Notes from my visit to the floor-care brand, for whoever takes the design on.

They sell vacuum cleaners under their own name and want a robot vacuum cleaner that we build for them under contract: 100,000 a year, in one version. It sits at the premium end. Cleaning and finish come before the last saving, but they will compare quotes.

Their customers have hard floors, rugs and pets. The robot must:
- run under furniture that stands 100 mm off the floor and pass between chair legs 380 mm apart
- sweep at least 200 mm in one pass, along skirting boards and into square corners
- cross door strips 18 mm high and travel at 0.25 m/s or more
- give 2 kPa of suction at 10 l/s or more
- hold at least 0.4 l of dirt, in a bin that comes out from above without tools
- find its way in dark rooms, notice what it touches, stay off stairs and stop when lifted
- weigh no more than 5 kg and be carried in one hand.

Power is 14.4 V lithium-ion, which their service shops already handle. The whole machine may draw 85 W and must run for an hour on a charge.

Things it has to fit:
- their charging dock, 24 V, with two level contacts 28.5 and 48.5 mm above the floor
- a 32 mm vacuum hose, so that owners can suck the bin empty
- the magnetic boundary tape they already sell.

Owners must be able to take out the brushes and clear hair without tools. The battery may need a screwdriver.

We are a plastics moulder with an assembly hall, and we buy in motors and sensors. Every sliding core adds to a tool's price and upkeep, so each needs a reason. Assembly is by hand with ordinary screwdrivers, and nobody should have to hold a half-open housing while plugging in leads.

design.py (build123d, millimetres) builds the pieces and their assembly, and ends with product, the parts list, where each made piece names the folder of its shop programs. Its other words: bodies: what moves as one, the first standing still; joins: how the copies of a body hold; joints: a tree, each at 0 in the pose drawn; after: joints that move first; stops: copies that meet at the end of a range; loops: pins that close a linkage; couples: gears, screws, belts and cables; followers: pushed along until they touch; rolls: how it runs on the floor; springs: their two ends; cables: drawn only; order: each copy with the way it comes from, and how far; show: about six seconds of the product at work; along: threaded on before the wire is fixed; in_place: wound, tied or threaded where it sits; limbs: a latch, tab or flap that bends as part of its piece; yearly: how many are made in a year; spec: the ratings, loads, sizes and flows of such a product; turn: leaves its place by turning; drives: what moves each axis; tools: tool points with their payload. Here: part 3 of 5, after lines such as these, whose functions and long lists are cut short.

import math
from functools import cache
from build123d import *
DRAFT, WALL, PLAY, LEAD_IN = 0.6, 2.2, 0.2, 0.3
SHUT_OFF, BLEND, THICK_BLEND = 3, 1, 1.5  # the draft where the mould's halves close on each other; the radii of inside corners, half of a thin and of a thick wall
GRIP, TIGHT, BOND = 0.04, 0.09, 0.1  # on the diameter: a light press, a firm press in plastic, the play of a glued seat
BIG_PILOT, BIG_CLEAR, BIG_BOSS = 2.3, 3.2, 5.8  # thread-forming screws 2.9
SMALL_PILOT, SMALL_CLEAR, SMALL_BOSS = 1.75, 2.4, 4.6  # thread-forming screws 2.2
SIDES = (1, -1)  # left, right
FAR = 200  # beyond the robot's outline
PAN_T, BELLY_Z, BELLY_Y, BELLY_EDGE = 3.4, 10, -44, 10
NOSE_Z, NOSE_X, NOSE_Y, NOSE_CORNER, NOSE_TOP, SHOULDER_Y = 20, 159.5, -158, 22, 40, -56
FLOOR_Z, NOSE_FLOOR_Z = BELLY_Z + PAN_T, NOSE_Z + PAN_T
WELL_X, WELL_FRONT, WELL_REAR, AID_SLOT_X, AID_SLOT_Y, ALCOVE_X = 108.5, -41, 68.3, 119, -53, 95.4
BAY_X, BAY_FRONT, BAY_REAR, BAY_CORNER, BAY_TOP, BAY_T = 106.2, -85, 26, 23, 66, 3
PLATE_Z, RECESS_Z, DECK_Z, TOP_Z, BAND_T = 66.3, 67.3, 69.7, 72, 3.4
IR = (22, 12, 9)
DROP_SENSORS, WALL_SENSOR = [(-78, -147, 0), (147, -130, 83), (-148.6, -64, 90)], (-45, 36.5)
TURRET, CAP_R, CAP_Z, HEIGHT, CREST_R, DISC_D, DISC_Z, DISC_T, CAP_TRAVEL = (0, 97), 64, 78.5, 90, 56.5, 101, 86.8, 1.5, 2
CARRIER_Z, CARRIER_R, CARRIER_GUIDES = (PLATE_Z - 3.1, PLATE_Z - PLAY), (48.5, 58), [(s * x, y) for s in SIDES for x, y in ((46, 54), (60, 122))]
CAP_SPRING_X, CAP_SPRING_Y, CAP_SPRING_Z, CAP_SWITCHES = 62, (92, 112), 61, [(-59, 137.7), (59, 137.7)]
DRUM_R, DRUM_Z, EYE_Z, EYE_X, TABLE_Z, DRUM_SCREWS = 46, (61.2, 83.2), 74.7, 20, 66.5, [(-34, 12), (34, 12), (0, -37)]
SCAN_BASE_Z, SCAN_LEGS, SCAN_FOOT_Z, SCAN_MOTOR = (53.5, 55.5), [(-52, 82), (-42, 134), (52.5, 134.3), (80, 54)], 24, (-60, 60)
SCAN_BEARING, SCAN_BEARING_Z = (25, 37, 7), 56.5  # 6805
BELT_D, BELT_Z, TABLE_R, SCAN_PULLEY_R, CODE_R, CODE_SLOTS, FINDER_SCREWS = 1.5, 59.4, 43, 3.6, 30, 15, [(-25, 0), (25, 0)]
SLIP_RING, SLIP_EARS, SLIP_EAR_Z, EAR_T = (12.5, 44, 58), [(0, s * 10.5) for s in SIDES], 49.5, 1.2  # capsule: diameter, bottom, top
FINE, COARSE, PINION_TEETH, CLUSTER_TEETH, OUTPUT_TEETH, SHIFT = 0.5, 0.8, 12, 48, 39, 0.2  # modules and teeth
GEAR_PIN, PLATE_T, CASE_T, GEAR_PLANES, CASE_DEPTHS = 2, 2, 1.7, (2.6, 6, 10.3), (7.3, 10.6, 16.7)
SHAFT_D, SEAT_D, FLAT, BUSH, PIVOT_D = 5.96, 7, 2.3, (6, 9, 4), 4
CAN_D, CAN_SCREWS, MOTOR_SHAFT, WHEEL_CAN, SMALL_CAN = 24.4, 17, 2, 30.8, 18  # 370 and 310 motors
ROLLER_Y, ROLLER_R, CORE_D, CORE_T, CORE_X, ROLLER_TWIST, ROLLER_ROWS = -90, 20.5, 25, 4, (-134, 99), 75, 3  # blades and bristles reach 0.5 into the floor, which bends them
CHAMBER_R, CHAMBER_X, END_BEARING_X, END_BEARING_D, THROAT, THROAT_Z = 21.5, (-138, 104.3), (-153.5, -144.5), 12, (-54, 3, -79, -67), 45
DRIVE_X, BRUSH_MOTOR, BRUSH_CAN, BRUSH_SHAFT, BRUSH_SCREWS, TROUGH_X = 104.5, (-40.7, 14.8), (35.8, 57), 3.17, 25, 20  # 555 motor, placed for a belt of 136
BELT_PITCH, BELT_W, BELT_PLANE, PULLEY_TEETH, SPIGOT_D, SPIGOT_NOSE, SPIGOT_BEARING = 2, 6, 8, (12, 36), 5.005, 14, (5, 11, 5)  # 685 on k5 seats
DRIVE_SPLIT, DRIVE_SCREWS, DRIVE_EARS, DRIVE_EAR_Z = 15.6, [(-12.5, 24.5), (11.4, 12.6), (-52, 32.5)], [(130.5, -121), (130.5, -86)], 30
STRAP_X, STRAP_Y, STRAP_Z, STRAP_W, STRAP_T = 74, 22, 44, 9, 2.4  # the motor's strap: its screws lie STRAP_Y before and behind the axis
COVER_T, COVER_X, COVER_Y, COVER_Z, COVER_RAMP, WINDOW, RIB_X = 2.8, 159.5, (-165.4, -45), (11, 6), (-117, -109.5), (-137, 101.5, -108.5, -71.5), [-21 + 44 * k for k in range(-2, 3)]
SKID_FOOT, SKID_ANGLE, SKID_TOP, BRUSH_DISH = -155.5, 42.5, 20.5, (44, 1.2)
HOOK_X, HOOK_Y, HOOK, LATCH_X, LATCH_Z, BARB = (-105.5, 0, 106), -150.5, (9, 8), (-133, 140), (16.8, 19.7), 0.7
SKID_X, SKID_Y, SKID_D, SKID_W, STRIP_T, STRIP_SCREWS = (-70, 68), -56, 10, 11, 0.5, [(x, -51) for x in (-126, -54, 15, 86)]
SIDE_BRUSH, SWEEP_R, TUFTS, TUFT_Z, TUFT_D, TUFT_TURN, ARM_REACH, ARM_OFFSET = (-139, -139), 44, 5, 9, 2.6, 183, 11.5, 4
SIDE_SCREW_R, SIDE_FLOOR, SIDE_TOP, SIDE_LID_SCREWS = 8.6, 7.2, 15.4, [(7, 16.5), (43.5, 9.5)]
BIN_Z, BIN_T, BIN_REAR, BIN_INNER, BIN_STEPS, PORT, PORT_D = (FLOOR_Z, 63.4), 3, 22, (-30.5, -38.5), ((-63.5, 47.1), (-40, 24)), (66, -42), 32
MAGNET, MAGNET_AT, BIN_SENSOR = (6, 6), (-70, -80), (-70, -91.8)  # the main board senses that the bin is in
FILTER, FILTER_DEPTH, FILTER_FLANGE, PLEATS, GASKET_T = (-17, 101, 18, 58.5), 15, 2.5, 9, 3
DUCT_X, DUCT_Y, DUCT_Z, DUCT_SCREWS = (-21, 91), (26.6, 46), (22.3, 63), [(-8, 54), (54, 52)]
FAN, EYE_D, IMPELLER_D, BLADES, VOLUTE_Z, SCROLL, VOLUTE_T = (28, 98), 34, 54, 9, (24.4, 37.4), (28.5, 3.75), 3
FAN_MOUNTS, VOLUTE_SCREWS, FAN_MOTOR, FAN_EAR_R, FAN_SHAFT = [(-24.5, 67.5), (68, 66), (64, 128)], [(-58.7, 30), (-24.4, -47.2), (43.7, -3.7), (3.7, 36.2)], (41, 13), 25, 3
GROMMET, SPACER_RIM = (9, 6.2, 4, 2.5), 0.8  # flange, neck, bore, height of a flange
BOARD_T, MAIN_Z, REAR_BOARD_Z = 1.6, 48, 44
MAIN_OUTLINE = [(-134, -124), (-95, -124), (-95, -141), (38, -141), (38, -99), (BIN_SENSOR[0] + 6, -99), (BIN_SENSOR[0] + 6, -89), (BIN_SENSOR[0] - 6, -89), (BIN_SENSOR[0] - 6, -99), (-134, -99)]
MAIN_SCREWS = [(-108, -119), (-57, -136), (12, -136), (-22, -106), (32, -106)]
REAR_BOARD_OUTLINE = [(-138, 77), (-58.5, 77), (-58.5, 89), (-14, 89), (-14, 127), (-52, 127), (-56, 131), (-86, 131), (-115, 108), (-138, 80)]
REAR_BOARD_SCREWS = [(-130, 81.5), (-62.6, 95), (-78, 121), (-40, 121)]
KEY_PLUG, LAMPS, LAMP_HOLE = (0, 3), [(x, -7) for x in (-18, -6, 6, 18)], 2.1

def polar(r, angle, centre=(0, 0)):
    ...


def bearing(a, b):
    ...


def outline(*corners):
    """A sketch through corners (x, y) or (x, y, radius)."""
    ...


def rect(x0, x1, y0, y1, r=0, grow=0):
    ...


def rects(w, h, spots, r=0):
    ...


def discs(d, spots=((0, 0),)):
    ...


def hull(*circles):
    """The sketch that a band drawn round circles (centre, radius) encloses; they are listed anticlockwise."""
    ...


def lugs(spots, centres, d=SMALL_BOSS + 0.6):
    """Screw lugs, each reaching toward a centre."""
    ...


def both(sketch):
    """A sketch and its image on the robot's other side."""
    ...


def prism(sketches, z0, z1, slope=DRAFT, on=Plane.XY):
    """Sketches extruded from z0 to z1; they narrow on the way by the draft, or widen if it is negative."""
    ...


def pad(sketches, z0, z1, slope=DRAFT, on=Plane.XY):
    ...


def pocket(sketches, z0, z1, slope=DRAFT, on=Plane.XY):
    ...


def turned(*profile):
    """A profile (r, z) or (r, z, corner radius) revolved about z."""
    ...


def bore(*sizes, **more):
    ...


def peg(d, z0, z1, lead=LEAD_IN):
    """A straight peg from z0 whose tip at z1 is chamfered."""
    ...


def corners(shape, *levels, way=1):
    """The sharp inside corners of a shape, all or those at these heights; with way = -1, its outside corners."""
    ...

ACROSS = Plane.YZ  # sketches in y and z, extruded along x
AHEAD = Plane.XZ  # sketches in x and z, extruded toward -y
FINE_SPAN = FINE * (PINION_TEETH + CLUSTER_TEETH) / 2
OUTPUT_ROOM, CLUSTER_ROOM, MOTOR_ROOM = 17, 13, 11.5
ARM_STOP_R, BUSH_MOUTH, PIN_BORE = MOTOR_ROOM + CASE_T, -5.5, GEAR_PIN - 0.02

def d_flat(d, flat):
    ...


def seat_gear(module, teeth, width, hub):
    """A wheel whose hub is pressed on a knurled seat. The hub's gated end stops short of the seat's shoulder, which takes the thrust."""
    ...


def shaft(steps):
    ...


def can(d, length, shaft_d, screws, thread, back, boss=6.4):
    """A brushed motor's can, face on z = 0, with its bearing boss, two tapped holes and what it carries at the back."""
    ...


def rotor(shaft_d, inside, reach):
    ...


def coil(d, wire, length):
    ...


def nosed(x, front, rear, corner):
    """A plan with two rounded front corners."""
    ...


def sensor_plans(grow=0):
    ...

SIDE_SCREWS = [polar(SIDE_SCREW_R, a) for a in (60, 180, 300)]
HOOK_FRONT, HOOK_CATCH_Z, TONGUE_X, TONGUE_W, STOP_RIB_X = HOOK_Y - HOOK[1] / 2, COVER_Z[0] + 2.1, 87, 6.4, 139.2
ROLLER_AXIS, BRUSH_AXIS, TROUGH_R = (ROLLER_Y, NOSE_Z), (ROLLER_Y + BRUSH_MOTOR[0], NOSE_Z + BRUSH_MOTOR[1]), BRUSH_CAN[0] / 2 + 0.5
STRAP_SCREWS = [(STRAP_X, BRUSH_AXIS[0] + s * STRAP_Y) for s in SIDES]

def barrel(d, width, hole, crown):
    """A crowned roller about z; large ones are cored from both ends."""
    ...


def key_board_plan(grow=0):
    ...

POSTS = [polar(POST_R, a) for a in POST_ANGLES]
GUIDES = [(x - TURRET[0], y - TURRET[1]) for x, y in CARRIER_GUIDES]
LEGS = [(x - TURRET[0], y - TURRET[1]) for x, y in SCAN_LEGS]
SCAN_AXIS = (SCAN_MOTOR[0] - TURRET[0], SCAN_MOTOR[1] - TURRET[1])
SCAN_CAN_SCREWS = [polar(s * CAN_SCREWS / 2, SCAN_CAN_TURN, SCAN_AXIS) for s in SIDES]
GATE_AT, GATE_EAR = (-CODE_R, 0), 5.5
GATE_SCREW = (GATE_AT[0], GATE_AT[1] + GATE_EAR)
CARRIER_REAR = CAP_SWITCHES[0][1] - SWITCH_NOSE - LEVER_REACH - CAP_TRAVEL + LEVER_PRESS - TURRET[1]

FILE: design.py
def make_cap_carrier():
    """The ring under the deck on which the cap slides back against two switches.."""
    spring_y = CAP_SPRING_Y[1] - TURRET[1]
    with BuildPart() as part:
        ears = both(rect(48, 68.5, spring_y - 4, CARRIER_REAR, 2)) + [hull(((x, y), 5), ((0.75 * x, 0.75 * y), 10)) for x, y in GUIDES[::2]]
        slots = [hull(((x, y - 0.1), SMALL_BOSS / 2 + 0.1), ((x, y - CAP_TRAVEL + 0.1), SMALL_BOSS / 2 + 0.1)) for x, y in GUIDES]
        pad(discs(2 * CARRIER_R[1]) + ears - discs(2 * CARRIER_R[0]) - slots - discs(SMALL_CLEAR, POSTS), *CARRIER_Z, 0)
        pad(discs(2.4, [(s * CAP_SPRING_X, spring_y) for s in SIDES]), CAP_SPRING_Z - 1.4, CARRIER_Z[0], -DRAFT)
        pad(both(rect(61, 68, CARRIER_REAR - 1.8, CARRIER_REAR)), CARRIER_Z[0], CARRIER_Z[0] - 1.8, 0)
    return part.part


CAP_SPRING = (3.4, 0.35, CAP_SPRING_Y[1] - CAP_SPRING_Y[0] - 2.6)


def make_cap_spring():
    return coil(*CAP_SPRING)


def make_scanner_base():
    (low, top), (_, outer, width), seat = SCAN_BASE_Z, SCAN_BEARING, SCAN_BEARING_Z
    with BuildPart() as part:
        pad(hull(((0, 0), 47), (SCAN_AXIS, 14.5)) + [hull((leg, 6.3), ((0.5 * leg[0], 0.5 * leg[1]), 15)) for leg in LEGS], low, top, 0)
        pad(discs(10.2, LEGS), low, SCAN_FOOT_Z)
        pad(discs(outer + 4.4), top, seat + width - PLAY)
        pad(discs(SMALL_BOSS, [*SLIP_EARS, GATE_SCREW]), low, SLIP_EAR_Z)
        fillet(corners(part.part, low, top), BLEND)
        pocket(discs(7.2, LEGS), top, SCAN_FOOT_Z + 2)
        add(turned((0, top), (outer / 2 - 1.5, top), (outer / 2 - 1.5, seat), (0, seat)), mode=Mode.SUBTRACT)
        bore([(0, 0)], outer - TIGHT, seat + width - PLAY, seat)
        bore(SLIP_EARS, SMALL_PILOT, SLIP_EAR_Z, top)
        bore([GATE_SCREW], SMALL_PILOT, top, SLIP_EAR_Z)
        pocket(discs(BIG_CLEAR, LEGS), SCAN_FOOT_Z, SCAN_FOOT_Z + 2, 0)
        pocket([discs(SLIP_RING[0] + 2 * PLAY), discs(6.6, [SCAN_AXIS]), discs(2.7, SCAN_CAN_SCREWS), discs(3.6, [GATE_AT])], low, top, 0)
    return part.part


def make_turntable():
    """The scanner's floor: its skirt is the belt's pulley, and its slotted ring runs in the light gate. One tooth is half as wide as the others: it is in the gate when the laser looks ahead."""
    (inner, _, width), floor = SCAN_BEARING, TABLE_Z - 2
    seat, shoulder, belt, step = (inner + TIGHT) / 2, SCAN_BEARING_Z + width, BELT_Z - BELT_D / 2 - 0.05, 360 / CODE_SLOTS
    spans = [(bearing((0, 0), GATE_AT) + k * step, step / (4 if k else 8)) for k in range(CODE_SLOTS)]
    with BuildPart() as part:
        add(turned((0, TABLE_Z), (TABLE_R - 0.1, TABLE_Z, 2), (TABLE_R, belt, BELT_D / 2), (TABLE_R + 2, belt), (TABLE_R + 2, belt - 1.4), (TABLE_R - 1.8, belt - 1.4), (TABLE_R - 2, floor, BLEND), (inner / 2 + 1.6, floor, 0.8),
                   (inner / 2 + 1.5, shoulder), (seat, shoulder), (seat - width * math.tan(math.radians(DRAFT)), SCAN_BEARING_Z), (inner / 2 - 2, SCAN_BEARING_Z), (inner / 2 - 2.1, floor, BLEND), (0, floor)))
        teeth = [outline((0, 0), polar(2 * CODE_R, a - half), polar(2 * CODE_R, a + half)) & (discs(2 * CODE_R + 1.6) - discs(2 * CODE_R - 1.6)) for a, half in spans]
        pad(teeth, floor, floor - 5)
        pad(discs(SMALL_BOSS + 0.2, DRUM_SCREWS), TABLE_Z, DRUM_Z[1] - 2)
        pad(discs(SMALL_BOSS, FINDER_SCREWS), TABLE_Z, TABLE_Z + 5)
        fillet(corners(part.part, floor, TABLE_Z), BLEND)
        bore(DRUM_SCREWS, SMALL_PILOT, DRUM_Z[1] - 2, DRUM_Z[1] - 9, deep=6)
        bore(FINDER_SCREWS, SMALL_PILOT, TABLE_Z + 5, TABLE_Z - 0.6, deep=5)
        pocket(d_flat(7 - GRIP, 2.8), floor, TABLE_Z, 0)
    return part.part


EYES = [(-EYE_X, 6), (EYE_X, 8.5)]  # laser and lens: place, diameter


def make_scanner_drum():
    with BuildPart() as part:
        pad(discs(2 * DRUM_R), *DRUM_Z)
        fillet(part.faces().sort_by(Axis.Z)[-1].edges(), 2)
        pocket(discs(2 * TABLE_R + 0.6), DRUM_Z[0], DRUM_Z[1] - 2)
        fillet(corners(part.part), BLEND)
        pocket(discs(SMALL_CLEAR, DRUM_SCREWS), DRUM_Z[1] - 2, DRUM_Z[1], 0)
        pocket([discs(d, [(x, EYE_Z)]) for x, d in EYES], 30, FAR, 0, AHEAD)
    return part.part


def make_range_finder():
    with BuildPart() as part:
        pad(rect(-29, 29, -24, -7, 2), TABLE_Z, TABLE_Z + 13.5, 0)
        pad([discs(d, [(x, EYE_Z)]) for x, d in EYES], 24, 34, 0, AHEAD)
        pad(both(rect(21.5, 28.5, -8, 3.5, 1)), TABLE_Z + 5, TABLE_Z + 6.6, 0)
        pocket(discs(SMALL_CLEAR, FINDER_SCREWS), TABLE_Z + 5, TABLE_Z + 7, 0)
    return part.part


def make_slip_ring():
    d, low, top = SLIP_RING
    with BuildPart() as part:
        pad(discs(d), low, top, 0)
        pad(hull(*[(ear, 3) for ear in SLIP_EARS]) - discs(SMALL_CLEAR, SLIP_EARS), SLIP_EAR_Z - EAR_T, SLIP_EAR_Z, 0)
        pocket(discs(7.06), top, low + 2, 0)
    return part.part


def make_slip_ring_rotor():
    with BuildPart() as part:
        pad(discs(7), SLIP_RING[1] + 2.1, TABLE_Z - 2, 0)
        pad(d_flat(7, 2.8), TABLE_Z - 2, TABLE_Z, 0)
    return part.part


def make_light_gate():
    with BuildPart() as part:
        pad(rects(10, 4.5, [(0, 0)]), 0, 7.5, 0)
        pad(rect(-2.6, 2.6, 0, GATE_EAR + 2.6, 1) - discs(SMALL_CLEAR, [(0, GATE_EAR)]), 0, EAR_T, 0)
        pocket(rects(3.4, 5, [(0, 0)]), 3, 7.5, 0)
    return part.part


SCAN_PULLEY, SCAN_BORE = (10, 3.6, 1.5), MOTOR_SHAFT - 0.02  # flange, length, groove


def make_scanner_pulley():
    d, length, groove = SCAN_PULLEY
    with BuildPart() as part:
        add(turned((SCAN_BORE / 2, -length / 2), (d / 2, -length / 2), (d / 2, -groove / 2), (SCAN_PULLEY_R, -groove / 2), (SCAN_PULLEY_R, groove / 2), (d / 2, groove / 2), (d / 2, length / 2), (SCAN_BORE / 2, length / 2)))
    return part.part


def make_scanner_belt():
    path = hull(((0, 0), TABLE_R + BELT_D / 2), (SCAN_AXIS, SCAN_PULLEY_R + BELT_D / 2)).wire()
    with BuildPart() as part:
        with BuildSketch(Plane(path @ 0, z_dir=path % 0)):
            Circle(BELT_D / 2)
        sweep(path=path)
    return part.part


def ring(inner, outer, width):
    with BuildPart() as part:
        pad(discs(outer) - discs(inner), 0, width, 0)
    return part.part


def make_scanner_bearing_inner():
    return ring(SCAN_BEARING[0], 28.8, SCAN_BEARING[2])


def make_scanner_bearing_outer():
    return ring(28.9, *SCAN_BEARING[1:])


# Roller drive. Its pieces lie about the roller's axis: x to the rear, y up, z outward from the motor's face

PITCH_R = [n * BELT_PITCH / (2 * math.pi) for n in PULLEY_TEETH]
BRUSH_BOSS, BRUSH_CAN_TURN = 13, bearing((0, 0), BRUSH_MOTOR) + 90
BRUSH_CAN_SCREWS = [polar(s * BRUSH_SCREWS / 2, BRUSH_CAN_TURN, BRUSH_MOTOR) for s in SIDES]
BEARING_Z, CROSS_PIN_Z, CROSS_HOLE = (1.5, DRIVE_SPLIT + PLAY), -SPIGOT_NOSE + 3, 1.98
SPIGOT = [(SPIGOT_D, -SPIGOT_NOSE, BEARING_Z[0] + SPIGOT_BEARING[2]), (6.5, BEARING_Z[0] + SPIGOT_BEARING[2], BEARING_Z[1]), (SPIGOT_D, BEARING_Z[1], BEARING_Z[1] + SPIGOT_BEARING[2] - 0.3)]
EAR_SPOTS = [(y - ROLLER_Y, x - DRIVE_X) for x, y in DRIVE_EARS]


def drive_outline(grow):
    return hull(((0, 0), 12.9 + grow), (BRUSH_MOTOR, 16 + grow))


def drive_lugs():
    return lugs(DRIVE_SCREWS, [(BRUSH_MOTOR[0] / 2, BRUSH_MOTOR[1] / 2), (0, 0), BRUSH_MOTOR])


def make_drive_housing():
    """Its end plate closes the brush chamber, and its tongue the slot through which the spigot goes in."""
    arch, reach = discs(2 * (CHAMBER_R + PAN_T)), TONGUE_X - DRIVE_X + PLAY
    with BuildPart() as part:
        pad(drive_outline(CASE_T) + drive_lugs(), 0, DRIVE_SPLIT)
        pad(arch & rect(-FAR, FAR, PAN_T + PLAY, FAR), 0, 2, 0)
        pad((arch - discs(2 * CHAMBER_R)) & rect(-TONGUE_W / 2 + 0.1, TONGUE_W / 2 - 0.1, 0, FAR), 0, reach)
        pocket(drive_outline(-0.1) - discs(SPIGOT_BEARING[1] + 3.6), DRIVE_SPLIT, 2)
        fillet(corners(part.part, 2), BLEND)
        pocket(discs(6, BRUSH_CAN_SCREWS), 2 + BLEND, 2, 0)  # seats for the screws' heads
        pocket(discs(SPIGOT_BEARING[1] + 4), DRIVE_SPLIT, BEARING_Z[0] + SPIGOT_BEARING[2] - PLAY, 0)
        bore([(0, 0)], SPIGOT_BEARING[1] - GRIP, BEARING_Z[0] + SPIGOT_BEARING[2] - PLAY, BEARING_Z[0])
        pocket([discs(8.4), discs(BRUSH_BOSS + PLAY, [BRUSH_MOTOR]), discs(BIG_CLEAR, BRUSH_CAN_SCREWS)], 0, 2, 0)
        bore(DRIVE_SCREWS, SMALL_PILOT, DRIVE_SPLIT, DRIVE_SPLIT - 9)
    return part.part


def make_belt_cover():
    top, ear = BEARING_Z[1] + SPIGOT_BEARING[2], DRIVE_EAR_Z - NOSE_Z
    with BuildPart() as part:
        pad(drive_outline(CASE_T - 0.15) + drive_lugs(), DRIVE_SPLIT, DRIVE_SPLIT + WALL, 0)
        pad((drive_outline(-0.25) - drive_outline(-1.35)) & rect(-FAR, -8, -FAR, FAR), DRIVE_SPLIT, DRIVE_SPLIT - 1, 0)  # locating lip
        pad(discs(SPIGOT_BEARING[1] + 4), DRIVE_SPLIT, top + 1.6)
        pad(rects(7.5, WALL, [(x, ear + WALL / 2) for x, _ in EAR_SPOTS]), EAR_SPOTS[0][1] + 3.8, DRIVE_SPLIT + 1, -DRAFT)
        bore([(0, 0)], SPIGOT_BEARING[1] + GRIP, DRIVE_SPLIT, top)
        pocket(discs(8.4), top, top + 0.4, 0)
        pocket(discs(SMALL_CLEAR, DRIVE_SCREWS), DRIVE_SPLIT, DRIVE_SPLIT + WALL, 0)
        pocket(discs(BIG_CLEAR, EAR_SPOTS), -ear + 1, -ear - 4, 0, AHEAD)
    return part.part


def strap_seat(x0, x1):
    """What lies under the motor's strap."""
    return prism(discs(BRUSH_CAN[0], [BRUSH_AXIS]) + rect(-FAR, 0, 0, STRAP_Z), x0, x1, 0, ACROSS)[0]


def make_motor_strap():
    """It holds the brush motor down in its cradle.."""
    (y, _), reach = BRUSH_AXIS, STRAP_Y + BIG_BOSS / 2 + 0.4
    with BuildPart() as part:
        pad(discs(BRUSH_CAN[0] + 2 * STRAP_T, [BRUSH_AXIS]) + rect(y - reach - 1, y + reach + 1, STRAP_Z, STRAP_Z + STRAP_T), STRAP_X - STRAP_W, STRAP_X + STRAP_W, 0, ACROSS)
        add(prism(rects(STRAP_W, 2 * reach, [(STRAP_X, y)], 2), STRAP_Z, TOP_Z), mode=Mode.INTERSECT)
        add(strap_seat(0, FAR), mode=Mode.SUBTRACT)
        pocket(discs(BIG_CLEAR, STRAP_SCREWS), STRAP_Z, STRAP_Z + STRAP_T, 0)
    return part.part


def pulley(teeth, hole):
    """For a toothed belt of 2 mm pitch; the flange is on the side that keeps the belt from the other pulley's."""
    r = teeth * BELT_PITCH / (2 * math.pi) - 0.25
    grooves = [hull((polar(r - 0.25, 360 * k / teeth), 0.5), (polar(r + 1, 360 * k / teeth), 0.75)) for k in range(teeth)]
    with BuildPart() as part:
        pad(discs(2 * r) - grooves, 1, BELT_W + 1.4, 0)
        pad(discs(2 * r + 2), 0, 1, 0)
        if r > 8:
            pocket(discs(2 * r - 5.5) - discs(hole + 4), BELT_W + 1.4, 2, 1)
        bore([(0, 0)], hole - GRIP, 0, BELT_W + 1.4)
    return part.part


def make_motor_pulley():
    return pulley(PULLEY_TEETH[0], BRUSH_SHAFT)


def make_spigot_pulley():
    return pulley(PULLEY_TEETH[1], SPIGOT[1][0])


def make_toothed_belt():
    """Its teeth are left off."""
    with BuildPart() as part:
        pad(hull(((0, 0), PITCH_R[1] + 0.4), (BRUSH_MOTOR, PITCH_R[0] + 0.4)) - hull(((0, 0), PITCH_R[1] - 0.25), (BRUSH_MOTOR, PITCH_R[0] - 0.25)), 0, BELT_W, 0)
    return part.part


def make_spigot():
    with BuildPart() as part:
        add(shaft(SPIGOT))
        pocket(discs(CROSS_HOLE, [(0, CROSS_PIN_Z)]), -SPIGOT_D, SPIGOT_D, 0, AHEAD)
    return part.part


def make_spigot_bearing_inner():
    return ring(SPIGOT_BEARING[0], 6.9, SPIGOT_BEARING[2])

def make_spigot_bearing_outer():
    return ring(7, *SPIGOT_BEARING[1:])


def make_brush_motor():
    return can(*BRUSH_CAN, BRUSH_SHAFT, BRUSH_SCREWS, 3, 4, BRUSH_BOSS)


def make_brush_rotor():
    return rotor(BRUSH_SHAFT, BRUSH_CAN[1], BELT_PLANE + BELT_W + 0.6)


# Roller brush; its pieces lie along z, which is the robot's x

ROLLER_LENGTH, CORE_BORE, CAP_D, CAP_PLUG, NOTCH_R = CORE_X[1] - CORE_X[0], CORE_D - 2 * CORE_T, 28, 14, 14.8
JOURNAL_D, AXLE_D = 3.96, 6
SOCKET_FLOOR = DRIVE_X - SPIGOT_NOSE - LEAD_IN - CORE_X[1]  # the spigot's nose stops the roller toward the drive
HOOPS = [(CORE_X[0], CORE_X[0] + 2.5), *[(x - 2.5, x + 2.5) for x in RIB_X], (CORE_X[1] - 2.5, CORE_X[1])]
BRISTLE_PITCH, BRISTLE_D, BRISTLE_ROOT = 4, 2, CORE_D / 2 - 3
BRISTLE_INDEX = 7.5  # the rows stand on the helix, but point along the nearest of 48 index steps
BRISTLE_ROWS = [((a + b) / 2, int((b - a - 0.5) // BRISTLE_PITCH)) for (_, a), (b, _) in zip(HOOPS, HOOPS[1:])]  # middle and tufts of each row between two hoops
ROLLER_AXLE = [(JOURNAL_D, END_BEARING_X[0] + 1.8, END_BEARING_X[1] + 0.5), (AXLE_D, END_BEARING_X[1] + 0.5, CORE_X[1] + SOCKET_FLOOR - 2.2)]


def make_roller_axle():
    (_, tip, _), (_, shoulder, end) = ROLLER_AXLE
    with BuildPart() as part:
        add(turned((0, tip), (JOURNAL_D / 2 - LEAD_IN, tip), (JOURNAL_D / 2, tip + LEAD_IN), (JOURNAL_D / 2, shoulder), (AXLE_D / 2 - LEAD_IN, shoulder), (AXLE_D / 2, shoulder + LEAD_IN), (AXLE_D / 2, end), (0, end)))
    return part.part


def helix(z):
    """How far the roller's rows are turned at z."""
    return ROLLER_TWIST * ((z - CORE_X[0]) / ROLLER_LENGTH - 0.5)


def twisted(sketch, z0, z1):
    """A section swept along the roller's helix; it stands as drawn at the roller's middle."""
    return Solid.extrude_linear_with_rotation(sketch.face().moved(Location((0, 0, z0), helix(z0))), (0, 0, z0), (0, 0, z1 - z0), helix(z1) - helix(z0))


def bristle_spots(count):
    """The tufts of a row: they stand along x, side by side on the helix."""
    along = [BRISTLE_PITCH * (k - (count - 1) / 2) for k in range(count)]
    return [(CAP_D / 2 * math.radians(ROLLER_TWIST * z / ROLLER_LENGTH), z) for z in along]


def bristle_places(*rows):
    turns = [(z, BRISTLE_INDEX * round(helix(z) / BRISTLE_INDEX)) for z, _ in (BRISTLE_ROWS[row] for row in rows)]
    return [Location((0, 0, z), turn + 360 * (k + 0.5) / ROLLER_ROWS) * Pos(0, CAP_D / 2 * math.radians(helix(z) - turn)) for z, turn in turns for k in range(ROLLER_ROWS)]


def make_roller_core():
    """A tube, drilled for the tufts."""
    with BuildPart() as part:
        pad(discs(CORE_D) - discs(CORE_BORE), *CORE_X, 0)
        add([hole.moved(place) for row, (_, count) in enumerate(BRISTLE_ROWS) for place in bristle_places(row) for hole in prism(discs(BRISTLE_D, bristle_spots(count)), BRISTLE_ROOT, CORE_D, 0, ACROSS)], mode=Mode.SUBTRACT)
    return part.part


def make_roller_blades():
    """Three blades, moulded onto the core in one shot with the hoops that tie them round it under the cover's ribs and at both ends."""
    r = CORE_D / 2
    flank = [(r - 1, 2.3), (r + 0.8, 2.3), (r + 1.2, 0.9), (ROLLER_R - 0.05, 0.55)]
    blade = twisted(outline(*[(x, -y) for x, y in flank], *flank[::-1]), *CORE_X)
    with BuildPart() as part:
        add([blade.moved(Rot(0, 0, 360 * k / ROLLER_ROWS)) for k in range(ROLLER_ROWS)])
        add([turned((NOTCH_R, x - 2), (ROLLER_R + 1, x - 4), (ROLLER_R + 1, x + 4), (NOTCH_R, x + 2)) for x in RIB_X], mode=Mode.SUBTRACT)
        add([hoop for ends in HOOPS for hoop in prism(discs(CAP_D), *ends, 0)])
        pocket(discs(CORE_D), *CORE_X, 0)
    return part.part


@cache
def bristle_row(count):
    """Tufts that are driven into the core's holes. They flare until they meet, and a row is drawn as one piece."""
    root = (BRISTLE_D + GRIP) / 2
    tuft = turned((0, BRISTLE_ROOT), (root, BRISTLE_ROOT), (root, CORE_D / 2), (BRISTLE_PITCH / 2 + 0.2, ROLLER_R - 0.3), (0, ROLLER_R - 0.05))
    with BuildPart() as part:
        add([tuft.moved(ACROSS.location * Pos(*spot)) for spot in bristle_spots(count)])
    return part.part


def roller_cap():
    """A flange on z = 0 with a plug below it, which is cemented into the core."""
    plug = (CORE_BORE - BOND) / 2
    return turned((0, 2), (CAP_D / 2, 2), (CAP_D / 2, 0), (plug, 0), (plug - 0.15, -CAP_PLUG), (0, -CAP_PLUG))


def make_drive_cap():
    """Its slot takes the spigot's cross pin; the mouth is flared, so that the roller can be tilted in."""
    with BuildPart() as part:
        add(roller_cap())
        pocket(discs(SPIGOT_D + 0.6) + rects(2.5, 10.8, [(0, 0)]), 2, SOCKET_FLOOR)
        add(turned((0, 2), (SPIGOT_D / 2 + 1, 2), (SPIGOT_D / 2 + 0.1, -6), (0, -6)), mode=Mode.SUBTRACT)
        pocket((discs(CORE_BORE - 3.6) - discs(AXLE_D + 3.8)) - rects(5.4, CORE_D, [(0, 0)]), -CAP_PLUG, -2)
        pad(discs(AXLE_D + 3.6), -CAP_PLUG, SOCKET_FLOOR - 8.5, 1)
        bore([(0, 0)], AXLE_D + 2 * BOND, SOCKET_FLOOR - 8.5, SOCKET_FLOOR - 1.8, deep=0)
    return part.part


def make_end_cap():
    with BuildPart() as part:
        add(roller_cap())
        pad(discs(22) - discs(18.4), 2, 9, 1)
        pad([rect(7.4, 9.8, -0.6, 0.6).moved(Rot(0, 0, a)) for a in range(0, 360, 60)], 2, 8)
        pad(discs(AXLE_D + 4.4), 2, CORE_X[0] - END_BEARING_X[1] - 0.3)
        pocket(discs(CORE_BORE - 4.4), -CAP_PLUG, 0)
        bore([(0, 0)], AXLE_D + 1.5 * BOND, 0, 4, deep=0)
        pocket(discs(AXLE_D + 0.4), CORE_X[0] - END_BEARING_X[1] - 0.3, 4, 1)
    return part.part


BALL_BUSH, BALL_BORE, BALL_LAND = (8.5, 6, 3.2), 4, 0.25  # ball, length, straight band; the flat beside the band


def make_ball_bush():
    """Porous bronze, filled with oil."""
    d, length, belt = BALL_BUSH
    ball = math.hypot(d / 2 - BALL_LAND, belt / 2)
    with BuildPart() as part:
        Sphere(ball)
        pad(discs(d), -belt / 2, belt / 2, 0)
        add(prism(discs(d) - discs(BALL_BORE), -length / 2, length / 2, 0), mode=Mode.INTERSECT)
    return part.part


def make_bearing_cap():
    length = END_BEARING_X[1] - END_BEARING_X[0]
    with BuildPart() as part:
        pad(discs(END_BEARING_D), 0, length)
        fillet(part.faces().sort_by(Axis.Z)[-1].edges(), 1)
        bore([(0, 0)], BALL_BUSH[0] - TIGHT, 0, BALL_BUSH[1] + 0.2)
        pocket(discs(JOURNAL_D + 1), 0, length - 1.5, 0)
    return part.part


# Brush cover

COVER_TOP, COVER_REAR, STRIP_Y, STRIP_LIP = NOSE_Z - PLAY, -15, (-69, -62.5), (145, 3.7)
LATCH_TIP = LATCH_Z[0] + BARB + 0.1
STRIP_LENGTH, STRIP_R, STRIP_HOLE_D = WINDOW[1] - WINDOW[0] - 4, 1, 2
STRIP_HOLES, STRIP_SLOT = [(STRIP_LENGTH * k / 6, -4) for k in (1, 3, 5)], (2.2, 1.4)  # the middle one locates the strip; the others are slots: width, travel
STRIP_SLOTS = [[(x + s * STRIP_SLOT[1] / 2, y) for s in SIDES] for x, y in STRIP_HOLES[::2]]


def tray(inset):
    """The brush cover as a solid, less a skin of that thickness: a pan, its step round the roller and the bulge under the drive."""
    high, low, slant = COVER_Z[0] + inset, COVER_Z[1] + inset, 0.4 * inset
    rows, skid = ((high, 6 + slant, 20 - slant), (high + 3, 2 + 0.9 * inset, 23 - 0.9 * inset), (NOSE_Z + 2, inset, 27 - inset)), math.radians(SKID_ANGLE)  # height, side, corner
    with BuildPart() as part:
        loft([nosed(COVER_X - side, SKID_FOOT - (z - COVER_Z[0]) / math.tan(skid) + inset / math.sin(skid), COVER_REAR, corner).moved(Pos(0, 0, z)) for z, side, corner in rows])
        loft([nosed(x - slant, y + slant, COVER_REAR, 6).moved(Pos(0, 0, z)) for z, x, y in ((low, 146, COVER_RAMP[1]), (high, 151.5, COVER_RAMP[0]))])
        loft([rect(DRIVE_X - side, DRIVE_X + 19 + side, ROLLER_Y - front, ROLLER_Y + rear, 2, -slant).moved(Pos(0, 0, z)) for z, side, front, rear in ((2.8 + 0.75 * inset, 2.2, 10, 9), (high + 0.5, 5, 38, 24))])
    return part.part


GUARD_LOW, GUARD_HIGH = (0, -4, -2.8), (2.4, -1.6, 2.4)  # a guard rib's edges, front, middle and rear; it leads steps under the floor strip


def rib_section(low, high):
    ys = WINDOW[2] - 0.8, ROLLER_Y, WINDOW[3] + 0.8
    with BuildSketch() as sketch:
        with BuildLine():
            arcs = [ThreePointArc(*[(y, COVER_Z[1] + z) for y, z in zip(ys, edge)]) for edge in (low, high)]
            for end in (0, 1):
                Line(arcs[0] @ end, arcs[1] @ end)
        make_face()
    return sketch.sketch


def skid_windows():
    return rects(SKID_W + 0.8, SKID_D + 0.8, [(x, SKID_Y) for x in SKID_X], 1)


def aid_notches():
    return both(rect(WELL_X - 0.5, AID_SLOT_X + 0.5, AID_SLOT_Y - 0.5, 0))


def cover_openings():
    hooks = [rect(x - HOOK[0] / 2, x + HOOK[0] / 2, HOOK_FRONT - BARB - PLAY, HOOK_FRONT + HOOK[1] + BARB + 0.5, 0.8, 0.3) for x in HOOK_X]
    bevel = Solid.make_loft([rects(IR[0] + grow, IR[1] + grow / 2, [DROP_SENSORS[0][:2]], 1.5).wire().moved(Pos(0, 0, COVER_Z[0] + z)) for z, grow in ((-1, 9), (2, -4))])
    dish = turned((0, COVER_Z[0]), (BRUSH_DISH[0] / 2, COVER_Z[0]), (BRUSH_DISH[0] / 2 - 4, COVER_Z[0] + BRUSH_DISH[1]), (0, COVER_Z[0] + BRUSH_DISH[1])).moved(Pos(*SIDE_BRUSH))
    return prism([*hooks, *sensor_plans(-0.5), *aid_notches(), skid_windows(), discs(23, [SIDE_BRUSH])], 0, COVER_Z[0] + COVER_T + 1.3) + [bevel, dish]


def latch_bounds():
    """The latches' barbs narrow upward, as the steel under them does."""
    return prism([rect(x - 4.3, x + 4.3, COVER_Y[1] - 1.4, FAR) for x in LATCH_X], 0, LATCH_Z[1], SHUT_OFF)


def under_chassis():
    """What the chassis takes off the cover's rim."""
    return prism(rect(-FAR, FAR, NOSE_Y - 1, FAR), COVER_TOP, SKID_TOP + 1, 0)[0]


def make_brush_cover():
    """It is hooked on in front and swung up; two keys then keep it on the hooks, and its latches click in. Their 45 degree faces let go at a firm pull."""
    rear, wall = COVER_Y[1], ROLLER_Y - CHAMBER_R
    with BuildPart() as inside:
        pad([rect(CHAMBER_X[0], DRIVE_X - 4, ROLLER_Y + s * (CHAMBER_R + 0.3), ROLLER_Y + s * (CHAMBER_R + 1.8)) for s in SIDES], COVER_TOP, 0, -DRAFT)  # they seal the chamber
        pad([rect(x - 0.8, x + 0.8, ROLLER_Y - 10, ROLLER_Y + 10) for x in (END_BEARING_X[0] + 3, END_BEARING_X[1] - 2)], COVER_TOP, 0, -DRAFT)
        pad([rect(x - 0.7, x + 0.7, -FAR, ROLLER_Y - CHAMBER_R - 1) for x in range(-118, 15, 22)] + [rect(-118, 14, -130.7, -129.3)], COVER_Z[0] + 7.5, 0, -DRAFT)
        pad([rect(x - 1.2, x + 1.2, wall - 1, wall + 2) for x in RIB_X[::4]], COVER_TOP, 0, -DRAFT)
        pad([rect(x - 0.8, x + 0.8, -FAR, NOSE_Y + 6) for x in (-118, -52, 58, 124)], COVER_TOP, 0, -DRAFT)  # they bear on the chassis when the nose meets a step
        pad(discs(SMALL_BOSS, STRIP_SCREWS), 14, 0, -DRAFT)
        pad([rect(x - 4, x + 4, rear - 1.5, rear - 0.2) for x in LATCH_X], LATCH_Z[1], 0, -DRAFT)
        add(tray(COVER_T / 2), mode=Mode.INTERSECT)
    with BuildPart() as part:
        add(tray(0))
        add(tray(COVER_T), mode=Mode.SUBTRACT)
        add(prism(rect(-FAR, FAR, COVER_Y[0] - PLAY, rear), 0, SKID_TOP), mode=Mode.INTERSECT)
        add(under_chassis(), mode=Mode.SUBTRACT)
        add(inside.part)
        fillet(corners(part.part, COVER_Z[1] + COVER_T).filter_by(Axis.X).filter_by_position(Axis.Y, ROLLER_Y, ROLLER_Y + CHAMBER_R + 3), BLEND)
        pad([rect(x - 1.2, x + 1.2, wall + 0.25, wall + 2) for x in RIB_X[::4]], COVER_TOP, NOSE_Z + 2.3)
        pocket(discs(END_BEARING_D + 0.1, [(ROLLER_Y, NOSE_Z)]), END_BEARING_X[0] - PLAY, END_BEARING_X[1], 0, ACROSS)
        pocket(rect(*WINDOW, r=1), 0, COVER_Z[0] + COVER_T + 1.3)
        add(cover_openings(), mode=Mode.SUBTRACT)
        add([prism(rib_section(GUARD_LOW, GUARD_HIGH), x - 1.2, x + 1.2, 0, ACROSS)[0] for x in RIB_X])
        pad([rect(x - HOOK[0] / 2 - 1.5, x + HOOK[0] / 2 + 1.5, HOOK_FRONT - 2.6, HOOK_FRONT - PLAY) for x in HOOK_X], HOOK_CATCH_Z + 0.1, HOOK_CATCH_Z + 2.5, 0)
        barb = outline((rear - 1, LATCH_TIP - 2), (BELLY_Y + BARB - 2, LATCH_TIP - 2), (BELLY_Y + BARB, LATCH_TIP), (BELLY_Y + BARB, LATCH_TIP + 0.3), (BELLY_Y - 0.1, LATCH_Z[1]), (rear - 1, LATCH_Z[1]))
        add([prism(barb, -FAR, FAR, 0, ACROSS)[0] & bound for bound in latch_bounds()])
        bore(STRIP_SCREWS, SMALL_PILOT, COVER_Z[1], 14)
    return part.part


def make_strip_holder():
    """Clamps the floor strip to the cover and carries the two small rollers."""
    top, spots = COVER_Z[1], [(x, SKID_Y) for x in SKID_X]
    with BuildPart() as part:
        pad(rect(*WINDOW[:2], STRIP_Y[0] + 1.5, COVER_Y[1] - 1, 1.5) - aid_notches() - discs(SMALL_CLEAR, STRIP_SCREWS), top - WALL, top, 0)
        pad([hull(((x - 8, y), 3.4), ((x + 8, y), 3.4)) for x, y in spots], top - WALL, top - WALL - 1.3, 20)
        pocket(skid_windows(), 0, top)
        pocket(rects(18.4, 2.05, spots), top - 2.05, top, 0)
        pocket(rect(WINDOW[0] + 1.8, WINDOW[1] - 1.8, *STRIP_Y) - discs(STRIP_HOLE_D - 0.1, [(WINDOW[0] + 2 + x, STRIP_Y[0] - y) for x, y in STRIP_HOLES]), top - STRIP_T, top, 0)
    return part.part


def make_floor_strip():
    """Lies along x from 0. Its lip is folded back from y = 0, so that it trails close over the floor and rides up steps."""
    (angle, lip), centre = STRIP_LIP, (0, STRIP_T + STRIP_R)
    with BuildPart() as part:
        with BuildSketch(ACROSS):
            with BuildLine():
                ends = [polar(lip, angle, polar(r, angle - 90, centre)) for r in (STRIP_R, STRIP_R + STRIP_T)]
                for r, end in zip((STRIP_R, STRIP_R + STRIP_T), ends):
                    arc = CenterArc(centre, r, -90, angle)
                    Line((STRIP_Y[0] - STRIP_Y[1], centre[1] - r), arc @ 0)
                    Line(arc @ 1, end)
                Line(*ends)
                Line((STRIP_Y[0] - STRIP_Y[1], 0), (STRIP_Y[0] - STRIP_Y[1], STRIP_T))
            make_face()
        extrude(amount=STRIP_LENGTH)
        pocket([discs(STRIP_HOLE_D, STRIP_HOLES[1:2])] + [hull(*[(end, STRIP_SLOT[0] / 2) for end in ends]) for ends in STRIP_SLOTS], 0, STRIP_T, 0)
    return part.part


def make_cover_roller():
    return barrel(SKID_D, SKID_W, 2.15, 1.2)


# Side brush; the drive's pieces lie about its shaft, z from the chassis's floor

SIDE_PIN, SIDE_MOTOR, SIDE_BUSH_Z, SIDE_GEAR_Z, SIDE_GEAR_W, HUB_Z = (FINE_SPAN, 0), (2 * FINE_SPAN, 0), (-4.2, 1.5), 7.7, 3.8, (6.4, 16.5)
SIDE_CAN_SCREWS = [(SIDE_MOTOR[0], s * CAN_SCREWS / 2) for s in SIDES]
SIDE_SHAFT = [(SHAFT_D, HUB_Z[0] + 2 - NOSE_FLOOR_Z, SIDE_BUSH_Z[1] + BUSH[2] + 0.1), (SEAT_D, SIDE_BUSH_Z[1] + BUSH[2] + 0.1, SIDE_GEAR_Z + SIDE_GEAR_W)]
SIDE_FLAT_END = HUB_Z[1] - NOSE_FLOOR_Z
SIDE_GROOVE = (5, 1.5, 3)  # the hub clicks into it: diameter, from and to the shaft's end


def side_outline(grow):
    return hull(((0, 0), CLUSTER_ROOM + grow), (SIDE_MOTOR, CLUSTER_ROOM + grow))


def make_side_gear_case():
    with BuildPart() as part:
        pad(side_outline(CASE_T) + lugs(SIDE_LID_SCREWS, [SIDE_PIN, SIDE_MOTOR]), 0, SIDE_TOP)
        pocket(side_outline(0), SIDE_TOP, 2)
        pad(discs(12), 2, SIDE_BUSH_Z[1] + BUSH[2] - 0.1)
        pad(discs(12), 0, SIDE_BUSH_Z[0])
        pad([hull(((0, 0), 3.5), (spot, SMALL_BOSS / 2 + 0.3)) for spot in SIDE_SCREWS], 2, SIDE_BUSH_Z[1] + BUSH[2] - 0.1)
        pad(discs(5, [SIDE_PIN]), 2, SIDE_FLOOR - 0.1)
        bore([(0, 0)], BUSH[1] - TIGHT, SIDE_BUSH_Z[0], SIDE_BUSH_Z[0] + BUSH[2])
        bore([(0, 0)], BUSH[1] - TIGHT, SIDE_BUSH_Z[1] + BUSH[2] - 0.1, SIDE_BUSH_Z[1])
        pocket(discs(SEAT_D), -1, 2, 0)
        bore([SIDE_PIN], PIN_BORE, SIDE_FLOOR - 0.1, 3.5)
        bore(SIDE_SCREWS, SMALL_PILOT, 0, SIDE_BUSH_Z[1] + BUSH[2] - 0.1)
        bore(SIDE_LID_SCREWS, SMALL_PILOT, SIDE_TOP, SIDE_TOP - 9)
    return part.part


def make_side_gear_lid():
    with BuildPart() as part:
        pad(side_outline(CASE_T - 0.15) + lugs(SIDE_LID_SCREWS, [SIDE_PIN, SIDE_MOTOR]), SIDE_TOP, SIDE_TOP + 2, 0)
        pad(discs(3.6), SIDE_TOP, SIDE_GEAR_Z + SIDE_GEAR_W + PLAY)  # takes the shaft's thrust
        pad(discs(4.6, [SIDE_PIN]), SIDE_TOP, SIDE_TOP + 3.6)
        bore([SIDE_PIN], GEAR_PIN + 0.05, SIDE_TOP, SIDE_TOP + 2.4)
        pocket([discs(6.6, [SIDE_MOTOR]), discs(2.7, SIDE_CAN_SCREWS), discs(SMALL_CLEAR, SIDE_LID_SCREWS)], SIDE_TOP, SIDE_TOP + 2, 0)
    return part.part


def make_side_gear():
    return seat_gear(FINE, CLUSTER_TEETH, SIDE_GEAR_W, SIDE_GEAR_Z - SIDE_SHAFT[1][1])


def make_side_shaft():
    with BuildPart() as part:
        add(shaft(SIDE_SHAFT))
        pocket(rect(FLAT, SHAFT_D, -SHAFT_D, SHAFT_D), SIDE_SHAFT[0][1], SIDE_FLAT_END, 0)
        pocket(discs(SEAT_D) - discs(SIDE_GROOVE[0]), *[SIDE_SHAFT[0][1] + z for z in SIDE_GROOVE[1:]], 0)
    return part.part


def tuft_places():
    """Each arm's frame: z along the arm, x up. The arms trail."""
    return [Plane((*polar(ARM_OFFSET, a + 90), TUFT_Z), x_dir=(0, 0, 1), z_dir=(*polar(1, a), 0)) for a in range(0, 360, 360 // TUFTS)]


TUFT_SEAT, BEAD_Z = 5, HUB_Z[0] + 2 + SIDE_GROOVE[1] + 0.4


def bead_window():
    return rect(-FAR, -1.5, -1.2, 1.2)


def make_side_brush_hub():
    with BuildPart() as part:
        add(turned((0, HUB_Z[0]), (6.4, HUB_Z[0], 2), (6.5, TUFT_Z), (5.2, TUFT_Z + 2.8), (5, HUB_Z[1]), (0, HUB_Z[1])))
        for arm in tuft_places():
            pad(discs(TUFT_D + 2), 1, ARM_REACH, 0, arm)
            pocket(discs(TUFT_D), ARM_REACH - TUFT_SEAT, ARM_REACH, 0, arm)
        pocket(d_flat(SHAFT_D + 0.24, FLAT + 0.12), HUB_Z[1], HUB_Z[0] + 2)
        pocket(discs(SHAFT_D + 0.1) & bead_window(), HUB_Z[0], HUB_Z[0] + 2, 0)  # the mould forms the bead through it
        r = SIDE_GROOVE[0] / 2 + 0.03
        add(turned((r + 0.6, BEAD_Z - 0.6), (r, BEAD_Z), (r, BEAD_Z + 0.3), (r + 0.6, BEAD_Z + 1.3)) & prism(bead_window(), 0, HUB_Z[1], 0)[0])
    return part.part


def make_tuft():
    """A bundle of bristles that leaves its sleeve along z, droops to the floor and fans out."""
    rows = [(ARM_REACH + 0.1, 0, 3.4, 3.2), (ARM_REACH + 9, 2.2, 3.8, 3.3), (ARM_REACH + 21, 5.5, 5.4, 3.4), (SWEEP_R, TUFT_Z - 1.95, 10.5, 3.8)]  # reach, drop, width, height
    with BuildPart() as part:
        for z, drop, wide, high in rows:
            with BuildSketch(Plane.XY.offset(z)), Locations((-drop, 0)):
                Ellipse(high / 2, wide / 2)
        loft()
        pad(discs(TUFT_D + TIGHT), ARM_REACH - TUFT_SEAT + 0.5, ARM_REACH + 0.1, 0)
    return part.part


# Bin, filter, duct and fan

BIN_GROW, BIN_CORNER, PORT_DISH, PORT_Z = 0.15, 4, 44, BIN_Z[1] - 11
FINGER_WELL, FINGER_R, DISH_T = [(BAY_X - 15.5, y) for y in (-13, -4)], 8.5, 2


def bin_plan(inset):
    x, front, corner, (notch_x, notch_y) = BAY_X + BIN_GROW - inset, BAY_FRONT - BIN_GROW + inset, BAY_CORNER - inset, BIN_INNER
    r = BIN_CORNER - inset / 2
    return outline((-x, front, corner), (x, front, corner), (x, BIN_REAR - inset, r), (notch_x + inset, BIN_REAR - inset, r), (notch_x + inset, notch_y - inset, THICK_BLEND), (-x, notch_y - inset, r))


def bin_body(inset):
    """The bin as a solid, less a skin: it steps over the brush chamber and reaches round the battery."""
    (y0, z0), (y1, z1) = BIN_STEPS
    front = y1 + inset - (BIN_Z[1] - z1) * math.tan(math.radians(DRAFT))
    with BuildPart() as part:
        pad(bin_plan(inset), BIN_Z[1], z1 + inset)
        pad(bin_plan(inset) & rect(BIN_INNER[0] + inset, FAR, front, FAR), BIN_Z[1], BIN_Z[0] + inset)
        pocket(rect(-FAR, FAR, -FAR, y0 + inset), z0 + inset, 0, -DRAFT)
        fillet(corners(part.part).filter_by(Axis.X), THICK_BLEND)
        if inset:
            fillet(corners(part.part, way=-1).filter_by_position(Axis.Z, 0, BIN_Z[1] - 1), THICK_BLEND)
        else:
            fillet(corners(part.part, BIN_Z[0], way=-1), THICK_BLEND + 1)
    return part.part


def make_bin():
    with BuildPart() as part:
        add(bin_body(0))
        pad(rect(*FILTER, grow=3), 1 - BIN_REAR, -BIN_REAR, 0, AHEAD)  # flat seat for the filter
        add(bin_body(BIN_T), mode=Mode.SUBTRACT)
        pad(discs(MAGNET[0] + 3.4, [MAGNET_AT]), BIN_STEPS[0][1] + BIN_T, BIN_STEPS[0][1] + MAGNET[1] + 2, 1)
        bore([MAGNET_AT], MAGNET[0] + BOND, BIN_STEPS[0][1], BIN_STEPS[0][1] + MAGNET[1])
        pocket(rect(*FILTER, r=1.5), 5 - BIN_REAR, -BIN_REAR, 0, AHEAD)
        pocket(rect(*THROAT, r=1.5), BIN_STEPS[0][1], BIN_STEPS[0][1] + BIN_T, 0)
        add(prism(flap_plan(PLAY), FLAP_Z, FLAP_Z + THICK_BLEND, -DRAFT)[0] & prism(bin_plan(BIN_T + 0.02), BIN_Z[1], FLAP_Z)[0], mode=Mode.SUBTRACT)  # flat seat for the flap
    return part.part


def make_bin_top():
    """Thumb and finger reach into the port's dish and the well beside it, and pinch the ridge between them."""
    top = BIN_Z[1] + BIN_T

    def wells(grow):
        return [discs(PORT_DISH + 2 * grow, [PORT]), hull(*[(end, FINGER_R + grow) for end in FINGER_WELL])]
    with BuildPart() as part:
        pad(bin_plan(0), BIN_Z[1], top, 0)
        pad(bin_plan(BIN_T + 0.1) - bin_plan(BIN_T + 1.4), BIN_Z[1], BIN_Z[1] - 1.5, 0)  # locates it for the weld
        pad(wells(DISH_T), BIN_Z[1], PORT_Z, 1)
        pocket(wells(0), top, PORT_Z + DISH_T, 1)
        pocket(discs(PORT_D, [PORT]), PORT_Z, top, 0)  # for a 32 mm vacuum hose
        pocket(discs(50, [(0, BAY_FRONT - 23.5)]), BIN_Z[1], top, 0)  # notch at the lid's catch
    return part.part


def make_port_plug():
    r = PORT_D / 2
    with BuildPart() as part:
        add(turned((0, -1.5), (r - 2, -1.5), (r - 1.9, 1.5), (r + 3, 1.5), (r + 3, 0), (r + 0.35, 0), (r + 0.35, -2.1), (r - 0.5, -3), (0, -3)))
        pad(rects(16, 2, [(0, 0)], 0.8), -1.5, 3, 1)
    return part.part


FLAP_T, FLAP_ROOT, FLAP_Z = 0.8, THROAT[2] - 0.5, BIN_STEPS[0][1] + BIN_T


def flap_plan(grow=0):
    return rect(THROAT[0] - 2, THROAT[1] + 2, THROAT[2] - 3.2, THROAT[3] + 1.5, 1, grow)


def make_inlet_flap():
    with BuildPart() as part:
        pad(flap_plan(), FLAP_Z, FLAP_Z + FLAP_T, 0)
    return part.part


FILTER_BEADS = [(FILTER[3], 1, BIN_T + 0.55), (FILTER[2], -1, BIN_T + 1)]  # they click in behind the bin's wall: edge, way, crest
FILTER_BEAD_X = [sum(FILTER[:2]) / 2 + 8 * s for s in SIDES]


def make_filter_frame():
    """Lies in the robot's x and z, its flange on z = 0."""
    with BuildPart() as part:
        pad(rect(*FILTER, r=1.5, grow=-0.1), 0, 2.5, 0)
        pad(rect(*FILTER, r=1.5, grow=-0.1), 2.5, FILTER_DEPTH, 1)
        pad(rect(*FILTER, r=3, grow=3) + rect(FILTER[0] - 9, FILTER[0], 33, 43, 2), 0, -FILTER_FLANGE, 0)
        pocket(outline((FILTER[2] - 3, 1.5 - FILTER_FLANGE), (FILTER[2] - 3, -FILTER_FLANGE), (FILTER[2] - 0.8, -FILTER_FLANGE)), -FAR, FAR, 0, ACROSS)  # leads the flange onto the gasket
        for edge, way, crest in FILTER_BEADS:
            pad(outline(*[(edge + way * out, crest + z) for out, z in ((-0.4, -0.85), (0.45, 0), (0.45, 0.4), (-0.4, 3))]), *FILTER_BEAD_X, 0, ACROSS)
        pocket(rect(*FILTER, r=0.5, grow=-1.7), -FILTER_FLANGE, FILTER_DEPTH - 1.5)
        pocket(rect(*FILTER, r=0.5, grow=-4) - rects(2, FAR, [(FILTER[0] + (FILTER[1] - FILTER[0]) * k / 3, 0) for k in (1, 2)]), FILTER_DEPTH - 1.5, FILTER_DEPTH, 0)
    return part.part


def make_filter_element():
    low, high, front, back = FILTER[2] + 1.95, FILTER[3] - 1.95, FILTER_DEPTH - 1.5, -1.5
    folds = [(low + (high - low) * k / (2 * PLEATS), back if k % 2 else front) for k in range(2 * PLEATS + 1)]
    with BuildPart() as part:
        pad(outline(*folds, *[(y, z - 3) if 0 < k < 2 * PLEATS and k % 2 == 0 else (y, max(z - 3, back - 0.8)) for k, (y, z) in enumerate(folds)][::-1]), FILTER[0] + 1.95, FILTER[1] - 1.95, 0, ACROSS)
    return part.part


OUTLET_Y, FAN_EAR_Z, TONGUE = 40, VOLUTE_Z[1] + 7, polar(SCROLL[0], 135, (SCROLL[1], SCROLL[1]))
MOUTH = (FAN[0] - SCROLL[0] - 7 * SCROLL[1], FAN[0] + TONGUE[0], VOLUTE_Z[0] + 2, VOLUTE_Z[1])  # the volute's outlet: x0, x1, z0, z1
GASKETS = {"throat": (rect(*THROAT[:3], THROAT[3] - 1.2, r=4, grow=3.2), rect(*THROAT, r=1.5)), "filter": (rect(*FILTER, r=3, grow=3), rect(*FILTER, r=1, grow=-1.5)),
           "fan": (discs(EYE_D + 12), discs(EYE_D)), "exhaust": (rect(*MOUTH, r=3, grow=4), rect(*MOUTH, r=1))}


def gasket(name):
    outer, inner = GASKETS[name]
    with BuildPart() as part:
        pad(outer - inner, 0, GASKET_T, 0)
    return part.part


def make_throat_gasket():
    return gasket("throat")


def make_filter_gasket():
    return gasket("filter")


def make_fan_gasket():
    return gasket("fan")


def make_exhaust_gasket():
    return gasket("exhaust")


DUCT_WINDOW = (FILTER[0] + 2, DUCT_X[1] - 4, FILTER[2] + 2, FILTER[3] - 2)


def make_air_duct():
    """Leads the air from the filter down to the floor and under the fan's eye.."""
    def low(inset):
        return hull(((FAN[0] - 12, 46), 33 - inset), ((FAN[0] + 5, 46), 33 - inset), (FAN, 26 - inset)) & rect(-FAR, FAR, DUCT_Y[1] - 6, FAR)
    with BuildPart() as part:
        pad(rect(*DUCT_X, DUCT_Y[0] - 2, DUCT_Y[1]) + rect(DUCT_X[0], BAY_X - 0.3, DUCT_Y[0] - 2, DUCT_Y[0] + 3), FLOOR_Z, DUCT_Z[1])
        pad(low(0), FLOOR_Z, DUCT_Z[0])
        pocket(rect(-FAR, FAR, 0, DUCT_Y[0]), FLOOR_Z, TOP_Z, 0)
        pocket(rect(DUCT_X[0] + 3, DUCT_X[1] - 3, DUCT_Y[0] + 2.6, DUCT_Y[1] - 3), FLOOR_Z, DUCT_Z[1] - 3)
        fillet(corners(part.part).filter_by_position(Axis.Z, DUCT_Z[0] - 1, TOP_Z), THICK_BLEND)
        pocket(low(2), FLOOR_Z, DUCT_Z[0] - 2)
        fillet(corners(part.part, DUCT_Z[0] - 2), BLEND)
        pocket([discs(EYE_D, [FAN]), discs(BIG_CLEAR, DUCT_SCREWS)], DUCT_Z[0] - 2, DUCT_Z[0], 0)
        pocket(rect(*DUCT_WINDOW, r=2), -DUCT_Y[0], -DUCT_Y[0] - 4, 0, AHEAD)
    return part.part


MOUNT_SPOTS = [(x - FAN[0], y - FAN[1]) for x, y in FAN_MOUNTS]
FAN_EARS = [polar(FAN_EAR_R, a) for a in (0, 120, 240)]


def scroll(grow, end=OUTLET_Y):
    """A spiral of quarter circles that winds clockwise from the tongue to the outlet."""
    r, step = SCROLL[0] + grow, SCROLL[1]
    tongue_x = TONGUE[0] + grow
    with BuildSketch() as sketch:
        with BuildLine():
            first = CenterArc((step, step), r, 90, math.degrees(math.asin((step - tongue_x) / r)))
            for k, centre in enumerate(((step, -step), (-step, -step), (-step, step))):
                last = CenterArc(centre, r + 2 * step * (k + 1), 90 - 90 * k, -90)
            Polyline(last @ 1, ((last @ 1).X, end), (tongue_x, end), first @ 1)
        make_face()
    return sketch.sketch


def make_volute():
    low, top = VOLUTE_Z
    with BuildPart() as part:
        pad(scroll(VOLUTE_T) + discs(SMALL_BOSS + 0.6, VOLUTE_SCREWS), low, top)
        pad([hull((spot, 5.6), ((0.7 * spot[0], 0.7 * spot[1]), 9)) for spot in MOUNT_SPOTS], low, low + 2, 0)
        pocket(scroll(0, FAR) + rect(TONGUE[0] - 8, TONGUE[0] + 1, TONGUE[1] - 5, TONGUE[1] + 1), top, low + 2)
        fillet(corners(part.part, low + 2), BLEND)
        pocket([discs(EYE_D), discs(GROMMET[1], MOUNT_SPOTS)], low, low + 2, 0)
        bore(VOLUTE_SCREWS, SMALL_PILOT, top, low + 2)
    return part.part


FAN_PILOT = SMALL_PILOT + 0.15


def make_volute_cover():
    """Aluminium: the motor lies on it in thermal paste, and the fan's air sweeps its underside."""
    top = VOLUTE_Z[1]
    with BuildPart() as part:
        pad(scroll(VOLUTE_T - 0.1) + discs(SMALL_BOSS + 0.6, VOLUTE_SCREWS) - discs(SMALL_CLEAR + 0.1, VOLUTE_SCREWS) - discs(10.1), top, top + 2, 0)
        pad(discs(SMALL_BOSS + 0.4, FAN_EARS), top + 2, FAN_EAR_Z, 2)
        bore(FAN_EARS, FAN_PILOT, FAN_EAR_Z, top + 1)
    return part.part


IMPELLER_Z = (VOLUTE_Z[0] + 2.6, VOLUTE_Z[1] - 3, VOLUTE_Z[1] - 1)  # at speed the blades dish the disc toward the cover


def make_impeller():
    low, back, top = IMPELLER_Z
    with BuildSketch() as blade:
        with BuildLine():
            faces = [[polar(r, a + s * math.degrees(t / r)) for r, a, t in ((14, 0, 1.1), (20.5, 26, 1), (IMPELLER_D / 2 - 0.3, 43, 1.1))] for s in SIDES]
            for points in faces:
                ThreePointArc(*points)
            for k in (0, 2):
                Line(faces[0][k], faces[1][k])
        make_face()
    with BuildPart() as part:
        pad(discs(IMPELLER_D), back, top, 0)
        pad([blade.sketch.moved(Rot(0, 0, 360 * k / BLADES)) for k in range(BLADES)], back, low)
        pad(discs(8), back, back - 4.5, 8)
        bore([(0, 0)], FAN_SHAFT - 0.03, top, back - 4.5)
    return part.part


def make_fan_motor():
    face = VOLUTE_Z[1] + 2
    with BuildPart() as part:
        pad(discs(FAN_MOTOR[0]), face, face + FAN_MOTOR[1], 0)
        pad(discs(10), face - 2, face, 0)
        pad([hull((ear, 3.2), ((0.6 * ear[0], 0.6 * ear[1]), 5)) - discs(SMALL_CLEAR, [ear]) for ear in FAN_EARS], FAN_EAR_Z, FAN_EAR_Z + 1.5, 0)
        pocket(discs(FAN_SHAFT + 0.04), face - 2, face + FAN_MOTOR[1] - 2, 0)
    return part.part


def make_fan_rotor():
    with BuildPart() as part:
        add(peg(FAN_SHAFT, VOLUTE_Z[1] + FAN_MOTOR[1] - 0.1, IMPELLER_Z[1] - 4.5, 0.2))
    return part.part


def make_grommet():
    flange, neck, hole, high = GROMMET
    with BuildPart() as part:
        add(turned((hole / 2, -high), (flange / 2, -high, 0.8), (flange / 2, 0), (neck / 2, 0), (neck / 2, 2), (flange / 2, 2), (flange / 2, 2 + high, 0.8), (hole / 2, 2 + high)))
    return part.part


def make_spacer():
    """The fan's screws clamp this, not the rubber; its rim covers the grommet's flange."""
    flange, _, hole, high = GROMMET
    with BuildPart() as part:
        pad(discs(hole), 0, 2 + 2 * high, 0)
        pad(discs(flange), 2 + 2 * high, 2 + 2 * high + SPACER_RIM, 0)
        pocket(discs(3.1), 0, FAR, 0)
    return part.part


# Boards

def board(plan, holes, d=BIG_CLEAR):
    with BuildPart() as part:
        pad(plan - discs(d, holes), 0, BOARD_T, 0)
    return part.part


def make_main_board():
    return board(outline(*[(*corner, 1.5) for corner in MAIN_OUTLINE]), MAIN_SCREWS)


def make_drive_board():
    return board(outline(*[(*corner, 1) for corner in REAR_BOARD_OUTLINE]), REAR_BOARD_SCREWS)


def make_key_board():
    return board(key_board_plan(), LAMPS, LAMP_HOLE)
